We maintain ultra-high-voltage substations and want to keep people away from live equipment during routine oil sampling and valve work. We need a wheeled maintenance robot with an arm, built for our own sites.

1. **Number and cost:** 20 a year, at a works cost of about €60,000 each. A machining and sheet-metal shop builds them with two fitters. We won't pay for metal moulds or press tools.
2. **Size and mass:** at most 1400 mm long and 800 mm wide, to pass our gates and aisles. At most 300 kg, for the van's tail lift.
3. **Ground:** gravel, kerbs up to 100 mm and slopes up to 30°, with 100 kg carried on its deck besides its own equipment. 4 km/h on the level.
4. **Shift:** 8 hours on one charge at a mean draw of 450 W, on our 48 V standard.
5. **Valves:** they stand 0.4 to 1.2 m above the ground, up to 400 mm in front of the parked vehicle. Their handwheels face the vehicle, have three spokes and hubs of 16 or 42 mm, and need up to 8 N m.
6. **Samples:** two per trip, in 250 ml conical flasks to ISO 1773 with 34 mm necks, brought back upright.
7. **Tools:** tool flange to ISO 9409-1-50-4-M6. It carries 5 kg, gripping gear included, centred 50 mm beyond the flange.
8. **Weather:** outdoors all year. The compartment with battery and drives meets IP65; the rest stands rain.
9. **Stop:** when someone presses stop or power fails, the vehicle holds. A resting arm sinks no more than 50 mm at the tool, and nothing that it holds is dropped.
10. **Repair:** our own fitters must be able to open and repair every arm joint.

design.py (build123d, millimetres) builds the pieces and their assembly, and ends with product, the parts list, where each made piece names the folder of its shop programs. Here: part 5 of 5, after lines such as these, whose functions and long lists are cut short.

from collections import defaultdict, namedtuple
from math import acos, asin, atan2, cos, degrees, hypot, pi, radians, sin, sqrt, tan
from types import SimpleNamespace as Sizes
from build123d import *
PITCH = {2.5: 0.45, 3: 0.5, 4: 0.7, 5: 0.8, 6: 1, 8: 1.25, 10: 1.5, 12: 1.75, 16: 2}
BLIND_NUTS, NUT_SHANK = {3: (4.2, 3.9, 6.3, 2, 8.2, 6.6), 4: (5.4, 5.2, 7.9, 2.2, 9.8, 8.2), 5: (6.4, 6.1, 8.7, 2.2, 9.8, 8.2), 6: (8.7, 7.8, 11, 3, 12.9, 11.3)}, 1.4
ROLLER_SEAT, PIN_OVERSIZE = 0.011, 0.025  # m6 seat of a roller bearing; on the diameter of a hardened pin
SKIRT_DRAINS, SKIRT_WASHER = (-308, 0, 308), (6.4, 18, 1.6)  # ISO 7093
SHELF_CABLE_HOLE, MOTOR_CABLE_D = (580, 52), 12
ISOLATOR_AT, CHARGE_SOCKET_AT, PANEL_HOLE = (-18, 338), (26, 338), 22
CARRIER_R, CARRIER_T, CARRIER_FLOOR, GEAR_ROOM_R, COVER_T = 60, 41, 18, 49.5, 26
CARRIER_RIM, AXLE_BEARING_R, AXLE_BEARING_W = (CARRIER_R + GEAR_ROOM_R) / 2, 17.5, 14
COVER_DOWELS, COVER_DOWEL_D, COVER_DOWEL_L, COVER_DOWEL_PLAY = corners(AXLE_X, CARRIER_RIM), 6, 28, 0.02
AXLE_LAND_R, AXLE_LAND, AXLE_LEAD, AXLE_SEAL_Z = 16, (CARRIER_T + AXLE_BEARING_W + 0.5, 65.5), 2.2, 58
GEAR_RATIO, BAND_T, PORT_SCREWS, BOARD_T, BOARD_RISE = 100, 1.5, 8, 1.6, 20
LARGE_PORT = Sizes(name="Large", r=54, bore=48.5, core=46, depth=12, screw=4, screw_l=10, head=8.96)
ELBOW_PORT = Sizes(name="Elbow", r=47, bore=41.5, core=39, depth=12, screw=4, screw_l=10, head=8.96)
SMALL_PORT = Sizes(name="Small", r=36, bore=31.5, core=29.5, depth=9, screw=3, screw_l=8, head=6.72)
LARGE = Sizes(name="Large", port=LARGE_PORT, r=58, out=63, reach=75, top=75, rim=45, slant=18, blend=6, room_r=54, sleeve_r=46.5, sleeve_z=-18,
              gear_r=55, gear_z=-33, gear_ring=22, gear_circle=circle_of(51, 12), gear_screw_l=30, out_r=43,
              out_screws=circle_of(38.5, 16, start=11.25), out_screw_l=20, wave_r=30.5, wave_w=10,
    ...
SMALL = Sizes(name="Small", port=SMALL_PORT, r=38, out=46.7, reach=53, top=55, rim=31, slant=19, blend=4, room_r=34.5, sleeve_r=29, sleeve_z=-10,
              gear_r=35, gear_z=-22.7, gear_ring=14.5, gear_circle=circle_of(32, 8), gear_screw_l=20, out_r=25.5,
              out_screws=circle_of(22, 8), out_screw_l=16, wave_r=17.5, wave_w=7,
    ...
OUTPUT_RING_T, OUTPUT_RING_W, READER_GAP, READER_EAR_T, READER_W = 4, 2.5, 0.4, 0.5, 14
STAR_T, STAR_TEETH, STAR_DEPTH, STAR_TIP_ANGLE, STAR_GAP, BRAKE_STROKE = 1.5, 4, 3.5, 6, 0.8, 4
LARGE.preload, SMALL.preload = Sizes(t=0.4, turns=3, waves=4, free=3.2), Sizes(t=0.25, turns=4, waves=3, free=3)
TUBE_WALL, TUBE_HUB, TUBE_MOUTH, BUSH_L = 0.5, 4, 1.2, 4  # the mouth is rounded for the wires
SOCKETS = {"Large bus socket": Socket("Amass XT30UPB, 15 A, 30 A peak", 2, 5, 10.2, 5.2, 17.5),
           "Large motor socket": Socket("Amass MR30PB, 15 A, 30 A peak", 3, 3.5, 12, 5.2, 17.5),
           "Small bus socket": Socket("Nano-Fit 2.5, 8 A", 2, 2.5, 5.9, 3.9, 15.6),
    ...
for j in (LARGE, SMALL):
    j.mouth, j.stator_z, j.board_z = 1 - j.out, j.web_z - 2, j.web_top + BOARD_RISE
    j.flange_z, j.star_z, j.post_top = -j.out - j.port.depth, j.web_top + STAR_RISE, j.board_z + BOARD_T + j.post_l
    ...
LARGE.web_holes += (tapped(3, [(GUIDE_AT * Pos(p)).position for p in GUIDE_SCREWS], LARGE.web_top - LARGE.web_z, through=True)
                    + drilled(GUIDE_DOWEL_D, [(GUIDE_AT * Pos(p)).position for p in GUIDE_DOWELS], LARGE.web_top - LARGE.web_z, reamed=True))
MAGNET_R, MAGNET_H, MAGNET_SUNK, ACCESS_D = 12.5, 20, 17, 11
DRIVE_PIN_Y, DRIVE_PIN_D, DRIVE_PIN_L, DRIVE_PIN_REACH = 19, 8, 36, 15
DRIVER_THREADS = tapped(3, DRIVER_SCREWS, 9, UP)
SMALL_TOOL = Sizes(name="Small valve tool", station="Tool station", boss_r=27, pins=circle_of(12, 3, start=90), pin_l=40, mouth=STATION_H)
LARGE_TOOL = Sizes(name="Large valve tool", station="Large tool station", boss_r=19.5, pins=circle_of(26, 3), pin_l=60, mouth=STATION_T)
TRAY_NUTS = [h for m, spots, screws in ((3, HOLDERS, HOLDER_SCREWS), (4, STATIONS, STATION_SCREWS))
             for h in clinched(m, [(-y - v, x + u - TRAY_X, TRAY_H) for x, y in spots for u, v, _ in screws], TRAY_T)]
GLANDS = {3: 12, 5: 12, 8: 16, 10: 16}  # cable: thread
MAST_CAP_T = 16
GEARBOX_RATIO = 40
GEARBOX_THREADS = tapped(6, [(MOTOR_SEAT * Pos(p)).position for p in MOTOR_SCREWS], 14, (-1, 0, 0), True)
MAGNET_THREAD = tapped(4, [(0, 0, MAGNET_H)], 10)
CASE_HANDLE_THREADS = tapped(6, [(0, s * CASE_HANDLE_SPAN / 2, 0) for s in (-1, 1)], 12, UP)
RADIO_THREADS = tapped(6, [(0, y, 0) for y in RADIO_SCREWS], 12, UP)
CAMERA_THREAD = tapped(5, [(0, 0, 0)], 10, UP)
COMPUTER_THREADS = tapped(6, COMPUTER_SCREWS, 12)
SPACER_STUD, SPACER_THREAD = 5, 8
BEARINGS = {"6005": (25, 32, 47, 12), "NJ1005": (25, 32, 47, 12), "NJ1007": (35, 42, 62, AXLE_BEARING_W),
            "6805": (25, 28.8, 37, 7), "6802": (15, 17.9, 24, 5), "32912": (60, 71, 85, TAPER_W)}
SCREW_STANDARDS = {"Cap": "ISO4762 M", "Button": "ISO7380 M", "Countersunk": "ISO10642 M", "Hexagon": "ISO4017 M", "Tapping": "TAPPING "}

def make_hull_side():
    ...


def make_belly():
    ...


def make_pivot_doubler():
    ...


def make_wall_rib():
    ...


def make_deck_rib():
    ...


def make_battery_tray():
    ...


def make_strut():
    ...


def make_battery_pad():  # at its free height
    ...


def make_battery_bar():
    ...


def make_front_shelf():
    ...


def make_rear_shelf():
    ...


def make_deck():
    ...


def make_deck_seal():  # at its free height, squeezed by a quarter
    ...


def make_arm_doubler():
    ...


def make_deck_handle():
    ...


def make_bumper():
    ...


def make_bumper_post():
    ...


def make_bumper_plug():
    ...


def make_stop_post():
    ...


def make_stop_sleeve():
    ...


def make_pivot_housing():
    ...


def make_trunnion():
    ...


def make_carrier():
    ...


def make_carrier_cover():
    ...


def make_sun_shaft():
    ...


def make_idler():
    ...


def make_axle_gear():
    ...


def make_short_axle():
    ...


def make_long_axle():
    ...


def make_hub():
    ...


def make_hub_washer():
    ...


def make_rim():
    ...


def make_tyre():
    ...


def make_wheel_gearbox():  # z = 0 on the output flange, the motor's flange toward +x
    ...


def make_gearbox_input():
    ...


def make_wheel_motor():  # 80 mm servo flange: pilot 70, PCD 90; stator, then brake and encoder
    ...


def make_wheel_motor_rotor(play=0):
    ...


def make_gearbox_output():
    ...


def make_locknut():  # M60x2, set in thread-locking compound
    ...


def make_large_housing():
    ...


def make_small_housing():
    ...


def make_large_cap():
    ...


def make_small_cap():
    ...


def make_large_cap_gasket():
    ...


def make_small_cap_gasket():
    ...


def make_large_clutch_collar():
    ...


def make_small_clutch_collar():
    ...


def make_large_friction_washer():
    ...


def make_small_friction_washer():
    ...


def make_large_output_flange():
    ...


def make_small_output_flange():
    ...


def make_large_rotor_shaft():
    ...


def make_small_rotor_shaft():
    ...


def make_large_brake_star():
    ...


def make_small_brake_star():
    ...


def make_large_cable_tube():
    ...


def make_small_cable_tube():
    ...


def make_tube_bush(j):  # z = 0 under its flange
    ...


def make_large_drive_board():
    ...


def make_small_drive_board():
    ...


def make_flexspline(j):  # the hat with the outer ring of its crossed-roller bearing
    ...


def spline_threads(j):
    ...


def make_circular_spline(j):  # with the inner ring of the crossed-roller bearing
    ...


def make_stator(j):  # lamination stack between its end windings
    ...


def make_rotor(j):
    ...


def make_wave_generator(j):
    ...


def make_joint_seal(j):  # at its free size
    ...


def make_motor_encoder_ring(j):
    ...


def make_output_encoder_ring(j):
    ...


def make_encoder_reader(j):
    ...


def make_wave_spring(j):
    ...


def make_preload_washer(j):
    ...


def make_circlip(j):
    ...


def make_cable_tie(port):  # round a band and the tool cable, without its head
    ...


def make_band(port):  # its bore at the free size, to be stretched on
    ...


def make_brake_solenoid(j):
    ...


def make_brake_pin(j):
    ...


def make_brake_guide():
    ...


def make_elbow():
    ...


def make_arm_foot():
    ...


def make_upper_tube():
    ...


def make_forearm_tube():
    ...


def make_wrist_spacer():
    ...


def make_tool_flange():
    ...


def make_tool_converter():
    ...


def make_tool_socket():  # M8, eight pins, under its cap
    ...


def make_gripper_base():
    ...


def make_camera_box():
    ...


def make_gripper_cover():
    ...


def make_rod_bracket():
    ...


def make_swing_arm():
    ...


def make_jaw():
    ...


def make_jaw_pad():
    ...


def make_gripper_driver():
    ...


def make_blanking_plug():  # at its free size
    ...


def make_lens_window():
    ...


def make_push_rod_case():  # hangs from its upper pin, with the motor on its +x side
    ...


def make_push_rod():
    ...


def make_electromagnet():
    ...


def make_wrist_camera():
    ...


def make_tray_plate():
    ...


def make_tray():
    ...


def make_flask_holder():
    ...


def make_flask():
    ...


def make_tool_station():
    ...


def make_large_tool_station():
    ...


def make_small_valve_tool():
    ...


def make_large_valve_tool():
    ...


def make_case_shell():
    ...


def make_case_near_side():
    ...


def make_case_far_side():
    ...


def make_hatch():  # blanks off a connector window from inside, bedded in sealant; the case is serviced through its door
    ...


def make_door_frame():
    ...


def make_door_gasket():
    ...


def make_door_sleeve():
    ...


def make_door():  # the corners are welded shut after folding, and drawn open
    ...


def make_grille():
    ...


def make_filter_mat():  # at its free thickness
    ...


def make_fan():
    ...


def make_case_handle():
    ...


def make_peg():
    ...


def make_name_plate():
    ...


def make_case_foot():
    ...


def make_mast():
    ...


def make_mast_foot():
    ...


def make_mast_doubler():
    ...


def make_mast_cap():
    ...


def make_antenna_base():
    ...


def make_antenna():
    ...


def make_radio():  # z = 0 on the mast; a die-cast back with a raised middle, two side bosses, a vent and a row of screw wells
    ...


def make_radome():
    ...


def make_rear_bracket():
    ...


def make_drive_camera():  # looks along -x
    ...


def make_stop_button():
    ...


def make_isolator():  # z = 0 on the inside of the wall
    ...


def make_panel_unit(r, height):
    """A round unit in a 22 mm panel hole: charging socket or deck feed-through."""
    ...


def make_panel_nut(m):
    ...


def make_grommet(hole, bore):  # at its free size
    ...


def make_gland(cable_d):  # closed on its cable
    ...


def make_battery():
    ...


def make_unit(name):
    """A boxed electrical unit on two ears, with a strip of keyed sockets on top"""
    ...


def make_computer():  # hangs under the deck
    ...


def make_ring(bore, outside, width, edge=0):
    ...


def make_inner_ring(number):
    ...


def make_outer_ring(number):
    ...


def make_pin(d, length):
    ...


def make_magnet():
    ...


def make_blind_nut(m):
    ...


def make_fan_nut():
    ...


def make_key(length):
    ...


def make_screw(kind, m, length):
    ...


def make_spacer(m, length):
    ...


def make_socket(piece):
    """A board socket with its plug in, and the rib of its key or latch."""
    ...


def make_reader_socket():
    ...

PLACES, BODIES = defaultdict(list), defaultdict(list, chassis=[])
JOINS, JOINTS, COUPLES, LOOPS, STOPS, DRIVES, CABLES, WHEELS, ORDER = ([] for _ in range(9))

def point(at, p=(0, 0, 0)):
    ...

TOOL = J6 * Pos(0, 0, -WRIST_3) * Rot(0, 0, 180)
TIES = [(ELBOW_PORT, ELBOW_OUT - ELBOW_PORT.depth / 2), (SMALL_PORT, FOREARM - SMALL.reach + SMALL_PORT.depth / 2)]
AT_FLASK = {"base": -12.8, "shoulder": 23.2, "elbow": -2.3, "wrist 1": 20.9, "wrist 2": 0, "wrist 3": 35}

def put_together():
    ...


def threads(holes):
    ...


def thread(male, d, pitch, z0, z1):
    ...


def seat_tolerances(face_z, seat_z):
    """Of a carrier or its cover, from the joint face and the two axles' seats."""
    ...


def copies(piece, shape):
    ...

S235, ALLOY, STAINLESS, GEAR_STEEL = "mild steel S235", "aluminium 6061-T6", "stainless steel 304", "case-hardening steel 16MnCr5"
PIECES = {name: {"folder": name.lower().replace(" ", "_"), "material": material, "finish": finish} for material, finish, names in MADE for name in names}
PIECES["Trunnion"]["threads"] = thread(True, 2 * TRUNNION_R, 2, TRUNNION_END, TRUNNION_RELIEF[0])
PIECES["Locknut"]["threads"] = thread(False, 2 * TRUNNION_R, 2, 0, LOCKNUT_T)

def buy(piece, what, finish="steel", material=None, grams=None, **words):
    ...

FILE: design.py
def list_bought():
    wheel = "wheel: pressed steel rim 14 x 1.40, PCD 100, with flame-retardant tyre 57-355 for 90 kg and tube"
    motor = "brushless servo motor 48 V 1000 W, 3000 rpm rated and 4500 at most, with encoder and spring-applied brake"
    gearbox = f"right-angle planetary gearbox {GEARBOX_RATIO}:1, 120 N m, hollow output 24, for an 80 mm servo flange"
    buy("Rim", wheel, "#b4b6b8 paint", "steel", 4600)
    buy("Tyre", wheel, "black rubber", "rubber", 2300)
    buy("Wheel motor", motor, "black paint", "steel", 3100)
    buy("Wheel motor rotor", motor, "steel", "steel", 800)
    buy("Wheel gearbox", gearbox, "aluminium", "steel", 3900, threads=threads(GEARBOX_THREADS))
    buy("Gearbox input", gearbox, "steel", "steel", 200)
    buy("Gearbox output", gearbox, "steel", "steel", 580)
    buy("Pivot seal", "double-lip shaft seal 70x85x8 NBR", "black rubber", "rubber NBR", 25)
    buy("Axle seal", "double-lip shaft seal 32x47x7 NBR", "black rubber", "rubber NBR", 12)
    buy("Idler pin", "hardened and ground pin 20 h6 x 45, 60 HRC", "steel", "steel")
    buy("Needle cup", "drawn-cup needle bearing HK2016", "steel", "steel", 20)
    buy("Thrust washer", "hardened thrust washer AS2035", "steel", "steel")
    buy("Cover dowel", f"hardened dowel pin ISO 8734 {COVER_DOWEL_D}x{COVER_DOWEL_L}", "steel", "steel")
    buy("Stop sleeve", "rubber buffer cap 60 x 58, bore 36", "#303032 rubber", "rubber NR")
    buy("Bumper plug", "tube end plug 50 x 25", "black plastic", "LDPE", 10)
    buy("Deck seal", "closed-cell EPDM foam gasket strip 10 x 5.4, joined to a ring", "black rubber", "foam", 20)
    buy("Battery", "lithium battery pack 48 V 100 Ah 200 A with protection (BMS), thermistor and carrying straps", "#27406b paint", "steel", 41000)
    for unit, what, grams in (("Motor controller", "motor controller 48 V 30 A, 40 A peak, CAN, with field weakening, brake output and safe torque off", 650),
                              ("Contactor", "DC contactor 48 V 200 A with mirror contact, coil 24 V", 430), ("Precharge relay", "precharge relay 48 V with 47 ohm resistor, coil 24 V", 50),
                              ("Main fuse", "fuse holder with 160 A main fuse and 40 A charging fuse, 58 V", 110), ("Drive fuses", "fuse block with four 40 A fuses, 58 V", 160),
                              ("Fuse", "fuse block with 20 A, 7.5 A and 3 A branch fuses and a return bar, 58 V", 150), ("Converter 24 V", "DC converter 48 V to 24 V 150 W", 300),
                              ("Converter 12 V", "DC converter 24 V to 12 V 100 W with 24 V loop-through", 280), ("Vehicle controller", "vehicle controller 24 V, CAN and Ethernet, with tilt sensor", 500),
                              ("Safety relay", "two-channel safety relay 24 V with feedback loop and delayed contacts", 220), ("Arm controller", "arm controller 48 V with safety board", 2400),
                              ("Arm supply", "arm supply 48 V 600 W, limited to 12.5 A, with 15 A output fuse and braking chopper at 53 V", 1000)):
        buy(unit, what, "dark grey paint", "aluminium", grams)
    buy("Computer", "fanless computer 12 V 35 W with Ethernet switch and RS-485", "dark grey paint", "aluminium", 2200, threads=threads(COMPUTER_THREADS))
    buy("Stop button", "emergency stop button 16 mm, two channels, 24 V, IP65", "#b5222a plastic", "PC", 30, threads=thread(True, 16, 1, 0, -34))
    buy("Isolator", "battery isolator switch 48 V 250 A, lockable, IP65", "#b5222a plastic", "PA6", 130, threads=thread(True, PANEL_HOLE, 1.5, 0, 14))
    for piece, what, finish in (("Charging socket", "charging socket 58 V 30 A with cap, IP65", "black plastic"),
                                ("Deck feed-through", "deck cable feed-through with two side outlets, IP67", "stainless steel")):
        buy(piece, what, finish, "PA6", 90, threads=thread(True, PANEL_HOLE, 1.5, 0, -24))
    for m, pitch in ((16, 1), (PANEL_HOLE, 1.5)):
        buy(f"Panel nut M{m}", f"panel nut M{m}x{pitch}", "nickel", "brass", threads=thread(False, m, pitch, 0, 4))
    buy("Grommet", "push-in cable grommet for a 14 mm hole", "black rubber", "rubber EPDM")
    buy("Large grommet", "push-in cable grommet for a 16 mm hole", "black rubber", "rubber EPDM")
    buy("Blanking plug", f"push-in blanking plug for an {ACCESS_D} mm hole", "black rubber", "rubber NBR")
    buy("Skirt washer", "large washer ISO 7093 M6, captive on its screw", "stainless steel", STAINLESS)
    buy("Filter mat", "air filter mat G3, open-cell, 123 x 5", "black rubber", "foam", 3)
    buy("Jaw pad", "self-adhesive rubber strip 15 x 1.5, oil-proof", "black rubber", "rubber NBR")
    buy("Lens window", "cover glass 18 x 0.7", "clear", "glass")
    buy("Small grommet", "push-in cable grommet for an 8 mm hole", "black rubber", "rubber EPDM")
    for d, m in GLANDS.items():
        buy(f"Cable gland {d}", f"cable gland M{m}x1.5, IP68, with sealing washer and an insert for {d} mm", "black plastic", "PA6", threads=thread(True, m, 1.5, 0, -8))
        buy(f"Gland nut M{m}", f"gland locknut M{m}x1.5", "nickel", "brass", threads=thread(False, m, 1.5, 0, 4))
    for m, sizes in BLIND_NUTS.items():
        buy(f"Blind nut M{m}", f"blind self-clinching nut M{m}, knurled", "zinc steel", "steel", threads=thread(False, m, PITCH[m], -NUT_SHANK, sizes[-1] - NUT_SHANK))
    buy("Fan nut", "ISO10511 M4", "stainless steel")
    buy("Battery pad", "self-adhesive rubber strip 15 x 4", "black rubber", "rubber EPDM")
    for port, _ in TIES:
        buy(f"{port.name} cable tie", "cable tie 4.8 wide, weatherproof", "black plastic", "PA6", flexible=True)
    buy("Drive camera", "driving camera 12 V 2 W, IP67", "black paint", "aluminium", 60, threads=threads(CAMERA_THREAD))
    buy("Wrist camera", "network camera 12 V 3 W with lens", "black paint", "aluminium", 55)
    buy("Gripper driver", "two-channel DC motor driver 12 V 2 A with current limit, one switched output, RS-485 and plug-in terminals", "dark grey plastic", "PA6", 25,
        threads=threads(DRIVER_THREADS))
    buy("Electromagnet", "permanent holding electromagnet 25 x 20, 80 N without current, 12 V 4 W to release", "nickel", "steel", 60, threads=threads(MAGNET_THREAD))
    actuator = "electric push rod actuator 12 V, stroke 30, 80 N, self-locking lead screw, with limit switches"
    buy("Push rod case", actuator, "#8d9099 paint", "aluminium", 38)
    buy("Push rod", actuator, "dark grey plastic", "aluminium", 8)
    buy("Flask", "conical flask 250 ml, narrow neck", "clear", "glass", 110, prop=True)
    buy("Magnet", "MAGNET 15x5", "nickel")
    buy("Fan", "fan 120 x 25, 48 V 3 W", "black plastic", "PBT-GF30", 140)
    buy("Case handle", "bridge handle, centres 116, M6 inserts", "black plastic", "PA6", 80, threads=threads(CASE_HANDLE_THREADS))
    antenna, radio = "rod antenna 2.4 GHz 6 dBi with bulkhead connector", "outdoor radio bridge 5 GHz with panel antenna, 12 V 10 W"
    buy("Antenna base", antenna, "nickel", "brass", 110, threads=thread(True, 16, 2, 0, -MAST_CAP_T))
    buy("Antenna", antenna, "#8d98a6 plastic", "PC", 90)
    buy("Radio", radio, "#9b9892 paint", "aluminium", 1500, threads=threads(RADIO_THREADS))
    buy("Radome", radio, "white plastic", "ASA", 350)
    buy("Tool converter", "potted DC converter 48 V to 24 V 15 W, short-circuit proof", "black plastic", "aluminium", 17)
    buy("Tool socket", "panel socket M8, 8 pins, 24 V, with sealing cap", "nickel", "brass", 6, threads=thread(True, 8, 1.25, 0, -9))
    for piece, socket in SOCKETS.items():
        buy(piece, f"keyed socket and plug {socket.series}, {socket.poles} poles", "black plastic" if socket.pitch > 2 else "white plastic", "PA6")
    buy("Reader socket", "flat cable socket, 5 poles, pitch 0.5", "white plastic", "PA6")
    for j, gear, motor, grams in ((LARGE, 25, "85 x 27, 48 V, 1.4 N m rated, 4.5 N m peak", (720, 480, 110, 370, 150)), (SMALL, 14, "50 x 16, 48 V, 0.3 N m rated, 0.95 N m peak", (230, 150, 30, 80, 30))):
        reducer = f"strain wave reducer size {gear}, {GEAR_RATIO}:1, hat type, hollow, with crossed-roller output bearing"
        buy(f"{j.name} flexspline", reducer, "steel", "steel", grams[0])
        buy(f"{j.name} circular spline", reducer, "steel", "steel", grams[1], threads=threads(spline_threads(j)))
        buy(f"{j.name} wave generator", reducer, "steel", "steel", grams[2])
        buy(f"{j.name} stator", f"frameless brushless motor {motor}, with thermistor", "copper", "steel", grams[3])
        buy(f"{j.name} rotor", f"frameless brushless motor {motor}, with thermistor", "blackened steel", "steel", grams[4])
        solenoid = f"brake solenoid actuator 48 V 2 W, stroke {BRAKE_STROKE}, spring-extended hardened pin {2 * j.pin_r:.0f} h8"
        buy(f"{j.brake} solenoid", solenoid, "blue plastic", "steel", 9)
        buy(f"{j.brake} pin", solenoid, "steel", "steel")
        buy(f"{j.name} joint seal", f"rotary seal ring {2 * j.gear_r} x 2.6 NBR, PTFE-faced", "black rubber", "rubber NBR")
        buy(f"{j.name} motor encoder ring", f"magnetic encoder ring {2 * j.ring_r} x 4, two poles", "dark grey plastic", "steel")
        buy(f"{j.name} output encoder ring", f"absolute magnetic encoder ring, two nonius tracks, bore {2 * j.out_r:.0f} x {OUTPUT_RING_T}", "dark grey plastic", "steel")
        buy(f"{j.name} encoder reader", "absolute encoder read head 3.3 V, 19 bit, SPI, with flat lead", "green plastic", "steel", 4)
        buy(f"{j.name} tube bush", f"flanged plain bush {2 * j.tube_r} x {2 * j.tube_r + 2} x {BUSH_L}", "dark grey plastic", "PA6")
        buy(f"{j.name} preload washer", f"nested wave spring for a {2 * j.float_r:.0f} mm bearing, {j.preload.turns} turns of {j.preload.t}, {j.preload.waves} waves, free height {j.preload.free}",
            "blackened steel", "spring steel", flexible=True)
        buy(f"{j.name} wave spring", f"nested wave spring for a {2 * j.star_seat:.0f} mm shaft, {j.spring_turns} turns of {j.spring_t}, free height {j.spring_free}",
            "blackened steel", "spring steel", flexible=True)
        buy(f"{j.name} circlip", f"circlip DIN 471 {2 * j.star_seat:.0f} x {j.clip_t}", "blackened steel", "spring steel", flexible=True)
    for port in (LARGE_PORT, ELBOW_PORT, SMALL_PORT):
        buy(f"{port.name} band", f"flat rubber sealing band {2 * port.r} x {port.depth}", "#232325 rubber", "rubber EPDM")
    for piece in PLACES:
        kind, _, size = piece.partition(" screw ")
        if kind == "Sealing":
            m, length = map(int, size[1:].split("x"))
            buy(piece, f"button head sealing screw {size} with a captive O-ring", "stainless steel", STAINLESS, threads=thread(True, m, PITCH[m], 0, -length))
        elif size:
            buy(piece, SCREW_STANDARDS[kind] + size.lstrip("M"), "blackened steel" if size == "M10x30" else "stainless steel")
        elif piece.startswith(("Inner ring", "Outer ring")):
            number = piece.split()[-1]
            bore, _, outside, width = BEARINGS[number]
            roller = f"{'cylindrical' if number[0] == 'N' else 'tapered'} roller bearing {number}, {bore}x{outside}x{width}"
            buy(piece, f"BEARING {number}" if number[0] == "6" else roller, "steel", "steel")
        elif piece.startswith(("Dowel 8x36", "Tool pin")):
            buy(piece, f"hardened stainless dowel pin {piece.split()[-1]}, {PIN_OVERSIZE} oversize", "stainless steel", "stainless steel 420")
        elif piece.startswith("Dowel"):
            buy(piece, f"ISO2338 {piece.split()[-1]}", "stainless steel")
        elif piece.startswith("Key"):
            buy(piece, f"parallel key DIN 6885 A {piece.split()[-1]}", "steel", "steel")
        elif piece.startswith("Spacer"):
            m, length = map(int, piece.partition(" M")[2].split("x"))
            buy(piece, f"hexagon spacer M{m} x {length}, male and female", "nickel", "brass",
                threads=thread(True, m, PITCH[m], 0, -SPACER_STUD) + thread(False, m, PITCH[m], length, length - SPACER_THREAD))


if __name__ == "__main__":
    put_together()
    list_bought()
    assembly = Compound(children=[
        *copies("Belly", make_belly()),  # Belly
        *copies("Battery tray", make_battery_tray()),  # Battery tray
        *copies("Wall rib", make_wall_rib()),  # Wall rib
        *copies("Hull side", make_hull_side()),  # Hull side
        *copies("Blind nut M6", make_blind_nut(6)),  # Blind nut M6
        *copies("Pivot doubler", make_pivot_doubler()),  # Pivot doubler
        *copies("Bumper", make_bumper()),  # Bumper
        *copies("Bumper post", make_bumper_post()),  # Bumper post
        *copies("Bumper plug", make_bumper_plug()),  # Bumper plug
        *copies("Cap screw M8x16", make_screw("Cap", 8, 16)),  # Cap screw M8x16
        *copies("Isolator", make_isolator()),  # Isolator
        *copies("Panel nut M22", make_panel_nut(22)),  # Panel nut M22
        *copies("Charging socket", make_panel_unit(16, 16)),  # Charging socket
        *copies("Stop post", make_stop_post()),  # Stop post
        *copies("Cap screw M12x30", make_screw("Cap", 12, 30)),  # Cap screw M12x30
        *copies("Stop sleeve", make_stop_sleeve()),  # Stop sleeve
        *copies("Pivot housing", make_pivot_housing()),  # Pivot housing
        *copies("Inner ring 32912", make_inner_ring("32912")),  # Inner ring 32912
        *copies("Outer ring 32912", make_outer_ring("32912")),  # Outer ring 32912
        *copies("Pivot seal", make_ring(70, 85, 8, 0.5)),  # Pivot seal
        *copies("Trunnion", make_trunnion()),  # Trunnion
        *copies("Locknut", make_locknut()),  # Locknut
        *copies("Cap screw M8x25", make_screw("Cap", 8, 25)),  # Cap screw M8x25
        *copies("Wheel gearbox", make_wheel_gearbox()),  # Wheel gearbox
        *copies("Gearbox input", make_gearbox_input()),  # Gearbox input
        *copies("Gearbox output", make_gearbox_output()),  # Gearbox output
        *copies("Wheel motor", make_wheel_motor()),  # Wheel motor
        *copies("Wheel motor rotor", make_wheel_motor_rotor()),  # Wheel motor rotor
        *copies("Cap screw M6x20", make_screw("Cap", 6, 20)),  # Cap screw M6x20
        *copies("Carrier", make_carrier()),  # Carrier
        *copies("Carrier cover", make_carrier_cover()),  # Carrier cover
        *copies("Cover dowel", make_pin(COVER_DOWEL_D, COVER_DOWEL_L)),  # Cover dowel
        *copies("Sun shaft", make_sun_shaft()),  # Sun shaft
        *copies("Inner ring 6005", make_inner_ring("6005")),  # Inner ring 6005
        *copies("Outer ring 6005", make_outer_ring("6005")),  # Outer ring 6005
        *copies("Key 8x7x32", make_key(32)),  # Key 8x7x32
        *copies("Idler pin", make_pin(20, 45)),  # Idler pin
        *copies("Thrust washer", make_ring(20.1, 35, 1)),  # Thrust washer
        *copies("Idler", make_idler()),  # Idler
        *copies("Needle cup", make_ring(20.03, 26, 16, 0.4)),  # Needle cup
        *copies("Short axle", make_short_axle()),  # Short axle
        *copies("Key 8x7x18", make_key(18)),  # Key 8x7x18
        *copies("Axle gear", make_axle_gear()),  # Axle gear
        *copies("Inner ring NJ1005", make_inner_ring("NJ1005")),  # Inner ring NJ1005
        *copies("Outer ring NJ1005", make_outer_ring("NJ1005")),  # Outer ring NJ1005
        *copies("Inner ring NJ1007", make_inner_ring("NJ1007")),  # Inner ring NJ1007
        *copies("Outer ring NJ1007", make_outer_ring("NJ1007")),  # Outer ring NJ1007
        *copies("Long axle", make_long_axle()),  # Long axle
        *copies("Cap screw M4x30", make_screw("Cap", 4, 30)),  # Cap screw M4x30
        *copies("Axle seal", make_ring(2 * AXLE_LAND_R, 47, 7, 0.5)),  # Axle seal
        *copies("Hub", make_hub()),  # Hub
        *copies("Hub washer", make_hub_washer()),  # Hub washer
        *copies("Cap screw M10x30", make_screw("Cap", 10, 30)),  # Cap screw M10x30
        *copies("Battery", make_battery()),  # Battery
        *copies("Battery bar", make_battery_bar()),  # Battery bar
        *copies("Battery pad", make_battery_pad()),  # Battery pad
        *copies("Strut", make_strut()),  # Strut
        *copies("Cap screw M6x10", make_screw("Cap", 6, 10)),  # Cap screw M6x10
        *copies("Front shelf", make_front_shelf()),  # Front shelf
        *copies("Blind nut M4", make_blind_nut(4)),  # Blind nut M4
        *copies("Grommet", make_grommet(14, 10)),  # Grommet
        *copies("Large grommet", make_grommet(MOTOR_CABLE_D + 4, MOTOR_CABLE_D)),  # Large grommet
        *copies("Motor controller", make_unit("Motor controller")),  # Motor controller
        *copies("Cap screw M4x10", make_screw("Cap", 4, 10)),  # Cap screw M4x10
        *copies("Vehicle controller", make_unit("Vehicle controller")),  # Vehicle controller
        *copies("Safety relay", make_unit("Safety relay")),  # Safety relay
        *copies("Converter 12 V", make_unit("Converter 12 V")),  # Converter 12 V
        *copies("Rear shelf", make_rear_shelf()),  # Rear shelf
        *copies("Contactor", make_unit("Contactor")),  # Contactor
        *copies("Fuse", make_unit("Fuse")),  # Fuse
        *copies("Main fuse", make_unit("Main fuse")),  # Main fuse
        *copies("Drive fuses", make_unit("Drive fuses")),  # Drive fuses
        *copies("Precharge relay", make_unit("Precharge relay")),  # Precharge relay
        *copies("Converter 24 V", make_unit("Converter 24 V")),  # Converter 24 V
        *copies("Button screw M6x12", make_screw("Button", 6, 12)),  # Button screw M6x12
        *copies("Deck", make_deck()),  # Deck
        *copies("Mast doubler", make_mast_doubler()),  # Mast doubler
        *copies("Blind nut M5", make_blind_nut(5)),  # Blind nut M5
        *copies("Deck seal", make_deck_seal()),  # Deck seal
        *copies("Arm doubler", make_arm_doubler()),  # Arm doubler
        *copies("Deck rib", make_deck_rib()),  # Deck rib
        *copies("Skirt washer", make_ring(*SKIRT_WASHER)),  # Skirt washer
        *copies("Sealing screw M6x12", make_screw("Button", 6, 12)),  # Sealing screw M6x12
        *copies("Sealing screw M5x10", make_screw("Button", 5, 10)),  # Sealing screw M5x10
        *copies("Sealing screw M5x22", make_screw("Button", 5, 22)),  # Sealing screw M5x22
        *copies("Computer", make_computer()),  # Computer
        *copies("Dowel 8x20", make_pin(8, 20)),  # Dowel 8x20
        *copies("Deck handle", make_deck_handle()),  # Deck handle

        *copies("Cap screw M5x10", make_screw("Cap", 5, 10)),  # Cap screw M5x10
        *copies("Drive camera", make_drive_camera()),  # Drive camera
        *copies("Stop button", make_stop_button()),  # Stop button
        *copies("Panel nut M16", make_panel_nut(16)),  # Panel nut M16
        *copies("Deck feed-through", make_panel_unit(24, 24)),  # Deck feed-through
        *copies("Small grommet", make_grommet(8, 3)),  # Small grommet
        *copies("Cable gland 3", make_gland(3)),  # Cable gland 3
        *copies("Gland nut M12", make_panel_nut(12)),  # Gland nut M12
        *copies("Cable gland 5", make_gland(5)),  # Cable gland 5
        *copies("Cable gland 8", make_gland(8)),  # Cable gland 8
        *copies("Gland nut M16", make_panel_nut(16)),  # Gland nut M16
        *copies("Rim", make_rim()),  # Rim
        *copies("Tyre", make_tyre()),  # Tyre
        *copies("Hexagon screw M12x25", make_screw("Hexagon", 12, 25)),  # Hexagon screw M12x25
        *copies("Arm foot", make_arm_foot()),  # Arm foot
        *copies("Large housing", make_large_housing()),  # Large housing
        *copies("Inner ring 6805", make_inner_ring("6805")),  # Inner ring 6805
        *copies("Outer ring 6805", make_outer_ring("6805")),  # Outer ring 6805
        *copies("Large stator", make_stator(LARGE)),  # Large stator
        *copies("Large rotor shaft", make_large_rotor_shaft()),  # Large rotor shaft
        *copies("Large rotor", make_rotor(LARGE)),  # Large rotor
        *copies("Large wave generator", make_wave_generator(LARGE)),  # Large wave generator
        *copies("Large flexspline", make_flexspline(LARGE)),  # Large flexspline
        *copies("Large circular spline", make_circular_spline(LARGE)),  # Large circular spline
        *copies("Large joint seal", make_joint_seal(LARGE)),  # Large joint seal
        *copies("Large output flange", make_large_output_flange()),  # Large output flange
        *copies("Cap screw M4x20", make_screw("Cap", 4, 20)),  # Cap screw M4x20
        *copies("Large cable tube", make_large_cable_tube()),  # Large cable tube
        *copies("Large preload washer", make_preload_washer(LARGE)),  # Large preload washer
        *copies("Large clutch collar", make_large_clutch_collar()),  # Large clutch collar
        *copies("Large friction washer", make_large_friction_washer()),  # Large friction washer
        *copies("Large brake star", make_large_brake_star()),  # Large brake star
        *copies("Large wave spring", make_wave_spring(LARGE)),  # Large wave spring
        *copies("Large circlip", make_circlip(LARGE)),  # Large circlip
        *copies("Brake guide", make_brake_guide()),  # Brake guide
        *copies("Large brake solenoid", make_brake_solenoid(LARGE)),  # Large brake solenoid
        *copies("Large brake pin", make_brake_pin(LARGE)),  # Large brake pin
        *copies("Brake solenoid", make_brake_solenoid(SMALL)),  # Brake solenoid
        *copies("Brake pin", make_brake_pin(SMALL)),  # Brake pin
        *copies("Button screw M3x6", make_screw("Button", 3, 6)),  # Button screw M3x6
        *copies("Large motor encoder ring", make_motor_encoder_ring(LARGE)),  # Large motor encoder ring
        *copies("Spacer M3x20", make_spacer(3, 20)),  # Spacer M3x20
        *copies("Large drive board", make_large_drive_board()),  # Large drive board
        *copies("Large tube bush", make_tube_bush(LARGE)),  # Large tube bush
        *copies("Large bus socket", make_socket("Large bus socket")),  # Large bus socket
        *copies("Large motor socket", make_socket("Large motor socket")),  # Large motor socket
        *copies("Data socket", make_socket("Data socket")),  # Data socket
        *copies("Reader socket", make_reader_socket()),  # Reader socket
        *copies("Brake socket", make_socket("Brake socket")),  # Brake socket
        *copies("Thermistor socket", make_socket("Thermistor socket")),  # Thermistor socket
        *copies("Large output encoder ring", make_output_encoder_ring(LARGE)),  # Large output encoder ring
        *copies("Large encoder reader", make_encoder_reader(LARGE)),  # Large encoder reader
        *copies("Spacer M3x30", make_spacer(3, 30)),  # Spacer M3x30
        *copies("Large cap", make_large_cap()),  # Large cap
        *copies("Large cap gasket", make_large_cap_gasket()),  # Large cap gasket
        *copies("Sealing screw M3x10", make_screw("Button", 3, 10)),  # Sealing screw M3x10
        *copies("Countersunk screw M4x10", make_screw("Countersunk", 4, 10)),  # Countersunk screw M4x10
        *copies("Large band", make_band(LARGE_PORT)),  # Large band
        *copies("Upper tube", make_upper_tube()),  # Upper tube
        *copies("Elbow", make_elbow()),  # Elbow
        *copies("Forearm tube", make_forearm_tube()),  # Forearm tube
        *copies("Elbow band", make_band(ELBOW_PORT)),  # Elbow band
        *copies("Small housing", make_small_housing()),  # Small housing
        *copies("Inner ring 6802", make_inner_ring("6802")),  # Inner ring 6802
        *copies("Outer ring 6802", make_outer_ring("6802")),  # Outer ring 6802
        *copies("Small stator", make_stator(SMALL)),  # Small stator
        *copies("Small rotor shaft", make_small_rotor_shaft()),  # Small rotor shaft
        *copies("Small rotor", make_rotor(SMALL)),  # Small rotor
        *copies("Small wave generator", make_wave_generator(SMALL)),  # Small wave generator
        *copies("Small flexspline", make_flexspline(SMALL)),  # Small flexspline
        *copies("Small circular spline", make_circular_spline(SMALL)),  # Small circular spline
        *copies("Cap screw M3x20", make_screw("Cap", 3, 20)),  # Cap screw M3x20
        *copies("Small joint seal", make_joint_seal(SMALL)),  # Small joint seal
        *copies("Small output flange", make_small_output_flange()),  # Small output flange
        *copies("Cap screw M3x16", make_screw("Cap", 3, 16)),  # Cap screw M3x16
        *copies("Small cable tube", make_small_cable_tube()),  # Small cable tube
        *copies("Small preload washer", make_preload_washer(SMALL)),  # Small preload washer
        *copies("Small clutch collar", make_small_clutch_collar()),  # Small clutch collar
        *copies("Small friction washer", make_small_friction_washer()),  # Small friction washer
        *copies("Small brake star", make_small_brake_star()),  # Small brake star
        *copies("Small wave spring", make_wave_spring(SMALL)),  # Small wave spring
        *copies("Small circlip", make_circlip(SMALL)),  # Small circlip
        *copies("Small motor encoder ring", make_motor_encoder_ring(SMALL)),  # Small motor encoder ring
        *copies("Small drive board", make_small_drive_board()),  # Small drive board
        *copies("Small tube bush", make_tube_bush(SMALL)),  # Small tube bush
        *copies("Small bus socket", make_socket("Small bus socket")),  # Small bus socket
        *copies("Small motor socket", make_socket("Small motor socket")),  # Small motor socket
        *copies("Small output encoder ring", make_output_encoder_ring(SMALL)),  # Small output encoder ring
        *copies("Small encoder reader", make_encoder_reader(SMALL)),  # Small encoder reader
        *copies("Spacer M3x15", make_spacer(3, 15)),  # Spacer M3x15
        *copies("Small cap", make_small_cap()),  # Small cap
        *copies("Small cap gasket", make_small_cap_gasket()),  # Small cap gasket
        *copies("Countersunk screw M3x8", make_screw("Countersunk", 3, 8)),  # Countersunk screw M3x8
        *copies("Small band", make_band(SMALL_PORT)),  # Small band
        *copies("Wrist spacer", make_wrist_spacer()),  # Wrist spacer
        *copies("Tool flange", make_tool_flange()),  # Tool flange
        *copies("Tool socket", make_tool_socket()),  # Tool socket
        *copies("Tool converter", make_tool_converter()),  # Tool converter
        *copies("Elbow cable tie", make_cable_tie(ELBOW_PORT)),  # Elbow cable tie
        *copies("Small cable tie", make_cable_tie(SMALL_PORT)),  # Small cable tie
        *copies("Gripper base", make_gripper_base()),  # Gripper base
        *copies("Electromagnet", make_electromagnet()),  # Electromagnet
        *copies("Cap screw M4x16", make_screw("Cap", 4, 16)),  # Cap screw M4x16
        *copies("Dowel 8x36", make_pin(DRIVE_PIN_D + PIN_OVERSIZE, DRIVE_PIN_L)),  # Dowel 8x36
        *copies("Dowel 6x12", make_pin(6, 12)),  # Dowel 6x12
        *copies("Rod bracket", make_rod_bracket()),  # Rod bracket
        *copies("Button screw M3x12", make_screw("Button", 3, 12)),  # Button screw M3x12
        *copies("Swing arm", make_swing_arm()),  # Swing arm
        *copies("Jaw", make_jaw()),  # Jaw
        *copies("Jaw pad", make_jaw_pad()),  # Jaw pad
        *copies("Dowel 6x60", make_pin(6, 60)),  # Dowel 6x60
        *copies("Push rod case", make_push_rod_case()),  # Push rod case
        *copies("Push rod", make_push_rod()),  # Push rod
        *copies("Dowel 4x16", make_pin(4, 16)),  # Dowel 4x16
        *copies("Camera box", make_camera_box()),  # Camera box
        *copies("Blanking plug", make_blanking_plug()),  # Blanking plug
        *copies("Lens window", make_lens_window()),  # Lens window
        *copies("Gripper driver", make_gripper_driver()),  # Gripper driver
        *copies("Wrist camera", make_wrist_camera()),  # Wrist camera
        *copies("Cap screw M3x35", make_screw("Cap", 3, 35)),  # Cap screw M3x35
        *copies("Gripper cover", make_gripper_cover()),  # Gripper cover
        *copies("Button screw M3x8", make_screw("Button", 3, 8)),  # Button screw M3x8
        *copies("Tray plate", make_tray_plate()),  # Tray plate
        *copies("Tray", make_tray()),  # Tray
        *copies("Blind nut M3", make_blind_nut(3)),  # Blind nut M3
        *copies("Flask holder", make_flask_holder()),  # Flask holder
        *copies("Tool station", make_tool_station()),  # Tool station
        *copies("Large tool station", make_large_tool_station()),  # Large tool station
        *copies("Button screw M4x10", make_screw("Button", 4, 10)),  # Button screw M4x10
        *copies("Magnet", make_magnet()),  # Magnet
        *copies("Cap screw M5x16", make_screw("Cap", 5, 16)),  # Cap screw M5x16
        *copies("Small valve tool", make_small_valve_tool()),  # Small valve tool
        *copies("Large valve tool", make_large_valve_tool()),  # Large valve tool
        *copies("Tool pin 6x40", make_pin(6 + PIN_OVERSIZE, SMALL_TOOL.pin_l)),  # Tool pin 6x40
        *copies("Tool pin 6x60", make_pin(6 + PIN_OVERSIZE, LARGE_TOOL.pin_l)),  # Tool pin 6x60
        *copies("Flask", make_flask()),  # Flask
        *copies("Case foot", make_case_foot()),  # Case foot
        *copies("Case shell", make_case_shell()),  # Case shell
        *copies("Door frame", make_door_frame()),  # Door frame
        *copies("Case near side", make_case_near_side()),  # Case near side
        *copies("Case far side", make_case_far_side()),  # Case far side
        *copies("Peg", make_peg()),  # Peg
        *copies("Button screw M4x8", make_screw("Button", 4, 8)),  # Button screw M4x8
        *copies("Hatch", make_hatch()),  # Hatch
        *copies("Fan", make_fan()),  # Fan
        *copies("Cap screw M4x35", make_screw("Cap", 4, 35)),  # Cap screw M4x35
        *copies("Fan nut", make_fan_nut()),  # Fan nut
        *copies("Grille", make_grille()),  # Grille
        *copies("Filter mat", make_filter_mat()),  # Filter mat
        *copies("Tapping screw 2.9x9.5", make_screw("Tapping", 2.9, 9.5)),  # Tapping screw 2.9x9.5
        *copies("Case handle", make_case_handle()),  # Case handle
        *copies("Name plate", make_name_plate()),  # Name plate
        *copies("Cable gland 10", make_gland(10)),  # Cable gland 10
        *copies("Arm supply", make_unit("Arm supply")),  # Arm supply
        *copies("Arm controller", make_unit("Arm controller")),  # Arm controller
        *copies("Door gasket", make_door_gasket()),  # Door gasket
        *copies("Mast", make_mast()),  # Mast
        *copies("Mast foot", make_mast_foot()),  # Mast foot
        *copies("Mast cap", make_mast_cap()),  # Mast cap
        *copies("Antenna base", make_antenna_base()),  # Antenna base
        *copies("Antenna", make_antenna()),  # Antenna
        *copies("Radio", make_radio()),  # Radio
        *copies("Radome", make_radome()),  # Radome
        *copies("Button screw M6x16", make_screw("Button", 6, 16)),  # Button screw M6x16
        *copies("Rear bracket", make_rear_bracket()),  # Rear bracket
        *copies("Door", make_door()),  # Door
        *copies("Door sleeve", make_door_sleeve()),  # Door sleeve
        *copies("Button screw M4x30", make_screw("Button", 4, 30)),  # Button screw M4x30
    ])
    # Every machine screw is set in thread-locking compound, which also seals the threads that pass the hull or the deck
    product = {
        "name": "Eight-wheeled substation maintenance robot",
        "yearly": 20,
        "pieces": PIECES,
        "bodies": BODIES,
        "joins": JOINS,
        "joints": JOINTS,
        "stops": STOPS,
        "loops": LOOPS,
        "couples": COUPLES,
        "drives": DRIVES,
        "rolls": {"along": [1, 0, 0], "wheels": WHEELS},
        "tools": [{"on": "Tool flange-1", "at": point(TOOL), "payload_kg": 5}],
        "carries": [{"on": ["Deck-1"], "newtons": 1000}],
        # 48 V, 127 A rated and 179 A peak: 200 A battery -> 160 A main fuse -> isolator (10 mm red, 25 mm2) -> contactor and branch fuses. The isolator cuts every load.
        #   Charging socket: plus through the 40 A charging fuse, minus to the battery (5 mm, 6 mm2).
        # 48 V, 4 x 27 A, 40 A peak: contactor -> four 40 A drive fuses -> motor controllers (5 mm red, 6 mm2; 5 mm black back to the battery).
        #   Each controller feeds one wheel motor with its brake and encoder through a 12 mm orange hybrid cable with 4 mm2 phases.
        #   The precharge relay, on the 3 A branch, fills the controllers' capacitors before the contactor closes.
        # 48 V, 15 A: 20 A branch and return bar -> 8 mm two-core cable -> arm supply.
        # 48 V, 12.5 A at most: arm supply and its 15 A fuse -> arm controller and 48 V fan -> 10 mm arm cable -> three large drive boards in a chain (1.5 mm2, 15 A plugs).
        # 48 V, 4.2 A: 6.3 A time-lag fuse on the elbow's board -> three small drive boards in a chain (0.5 mm2, 8 A plugs).
        #   Each board drives its stator (red lead) and brake solenoid (blue lead), reads the motor's ring with a chip of its own and the output's through the reader (white lead).
        #   It measures two phase currents both ways and holds them to the reducer's peak torque, 16 A at most in a large joint and 4 A in a small one.
        #   It stops and drops its brake at 57 V on the bus, 120 C in the stator (grey lead) or 100 C at the bridge.
        # 24 V, 0.6 A: last drive board -> tool converter -> tool socket.
        # 24 V, 6 A: 7.5 A branch and return bar -> 24 V converter -> safety relay, vehicle controller (purple CAN to the motor controllers), coils, 12 V converter.
        # 12 V, 8 A: 12 V converter -> computer -> driving cameras, 12 V radio, and the 8 mm tool cable to the wrist camera and the gripper driver with its electromagnet.
        #   The push rods' 12 V reach the driver through a contact of the safety relay, on cores of their own. A 5 mm network cable joins computer and arm controller.
        # Stop: button -> safety relay (yellow, two channels) -> contactor, whose mirror contact it watches, and safe torque off of the four motor controllers;
        #   also precharge relay, arm controller and push rods. Without power every brake closes; the magnet is permanent and keeps its tool until a pulse releases it.
        "cables": CABLES,
        "order": ORDER,
        "tolerances": {"Carrier": seat_tolerances(CARRIER_T, CARRIER_FLOOR - AXLE_BEARING_W / 2), "Carrier cover": seat_tolerances(0, -AXLE_BEARING_W / 2),
                       "together": [["Carrier", "Carrier cover"]]},
        "show": [
            {"move": {"roll": -400}, "seconds": 1},
            {"move": {"base": -100, "shoulder": 25, "elbow": -10, "wrist 1": 105, "wrist 2": 20}, "seconds": 1.4},
            {"move": {"wrist 3": 90}, "seconds": 0.8},
            {"move": {"base": -16, "shoulder": 5, "elbow": -5, "wrist 1": 0, "wrist 2": 0, "wrist 3": 40}, "seconds": 1.2},
            {"move": {"base": -12.8, "shoulder": 20, "elbow": -12.9, "wrist 1": 7.1, "wrist 3": 35}, "seconds": 0.7},
            {"move": AT_FLASK, "seconds": 0.6},
            {"move": {**AT_FLASK, "left push rod": 28.5, "right push rod": 28.5}, "seconds": 2.5},
        ],
        "spec": {"grams": 300000, "size": [1400, 800, None], "volts": 48, "run_hours": 8, "watts": 450, "ip": 65,
                 "mates": [["Hub-1", "PCD 100"], ["Tool flange-1", "PCD 50"], ["Arm foot-1", "PCD 132"]]},
    }
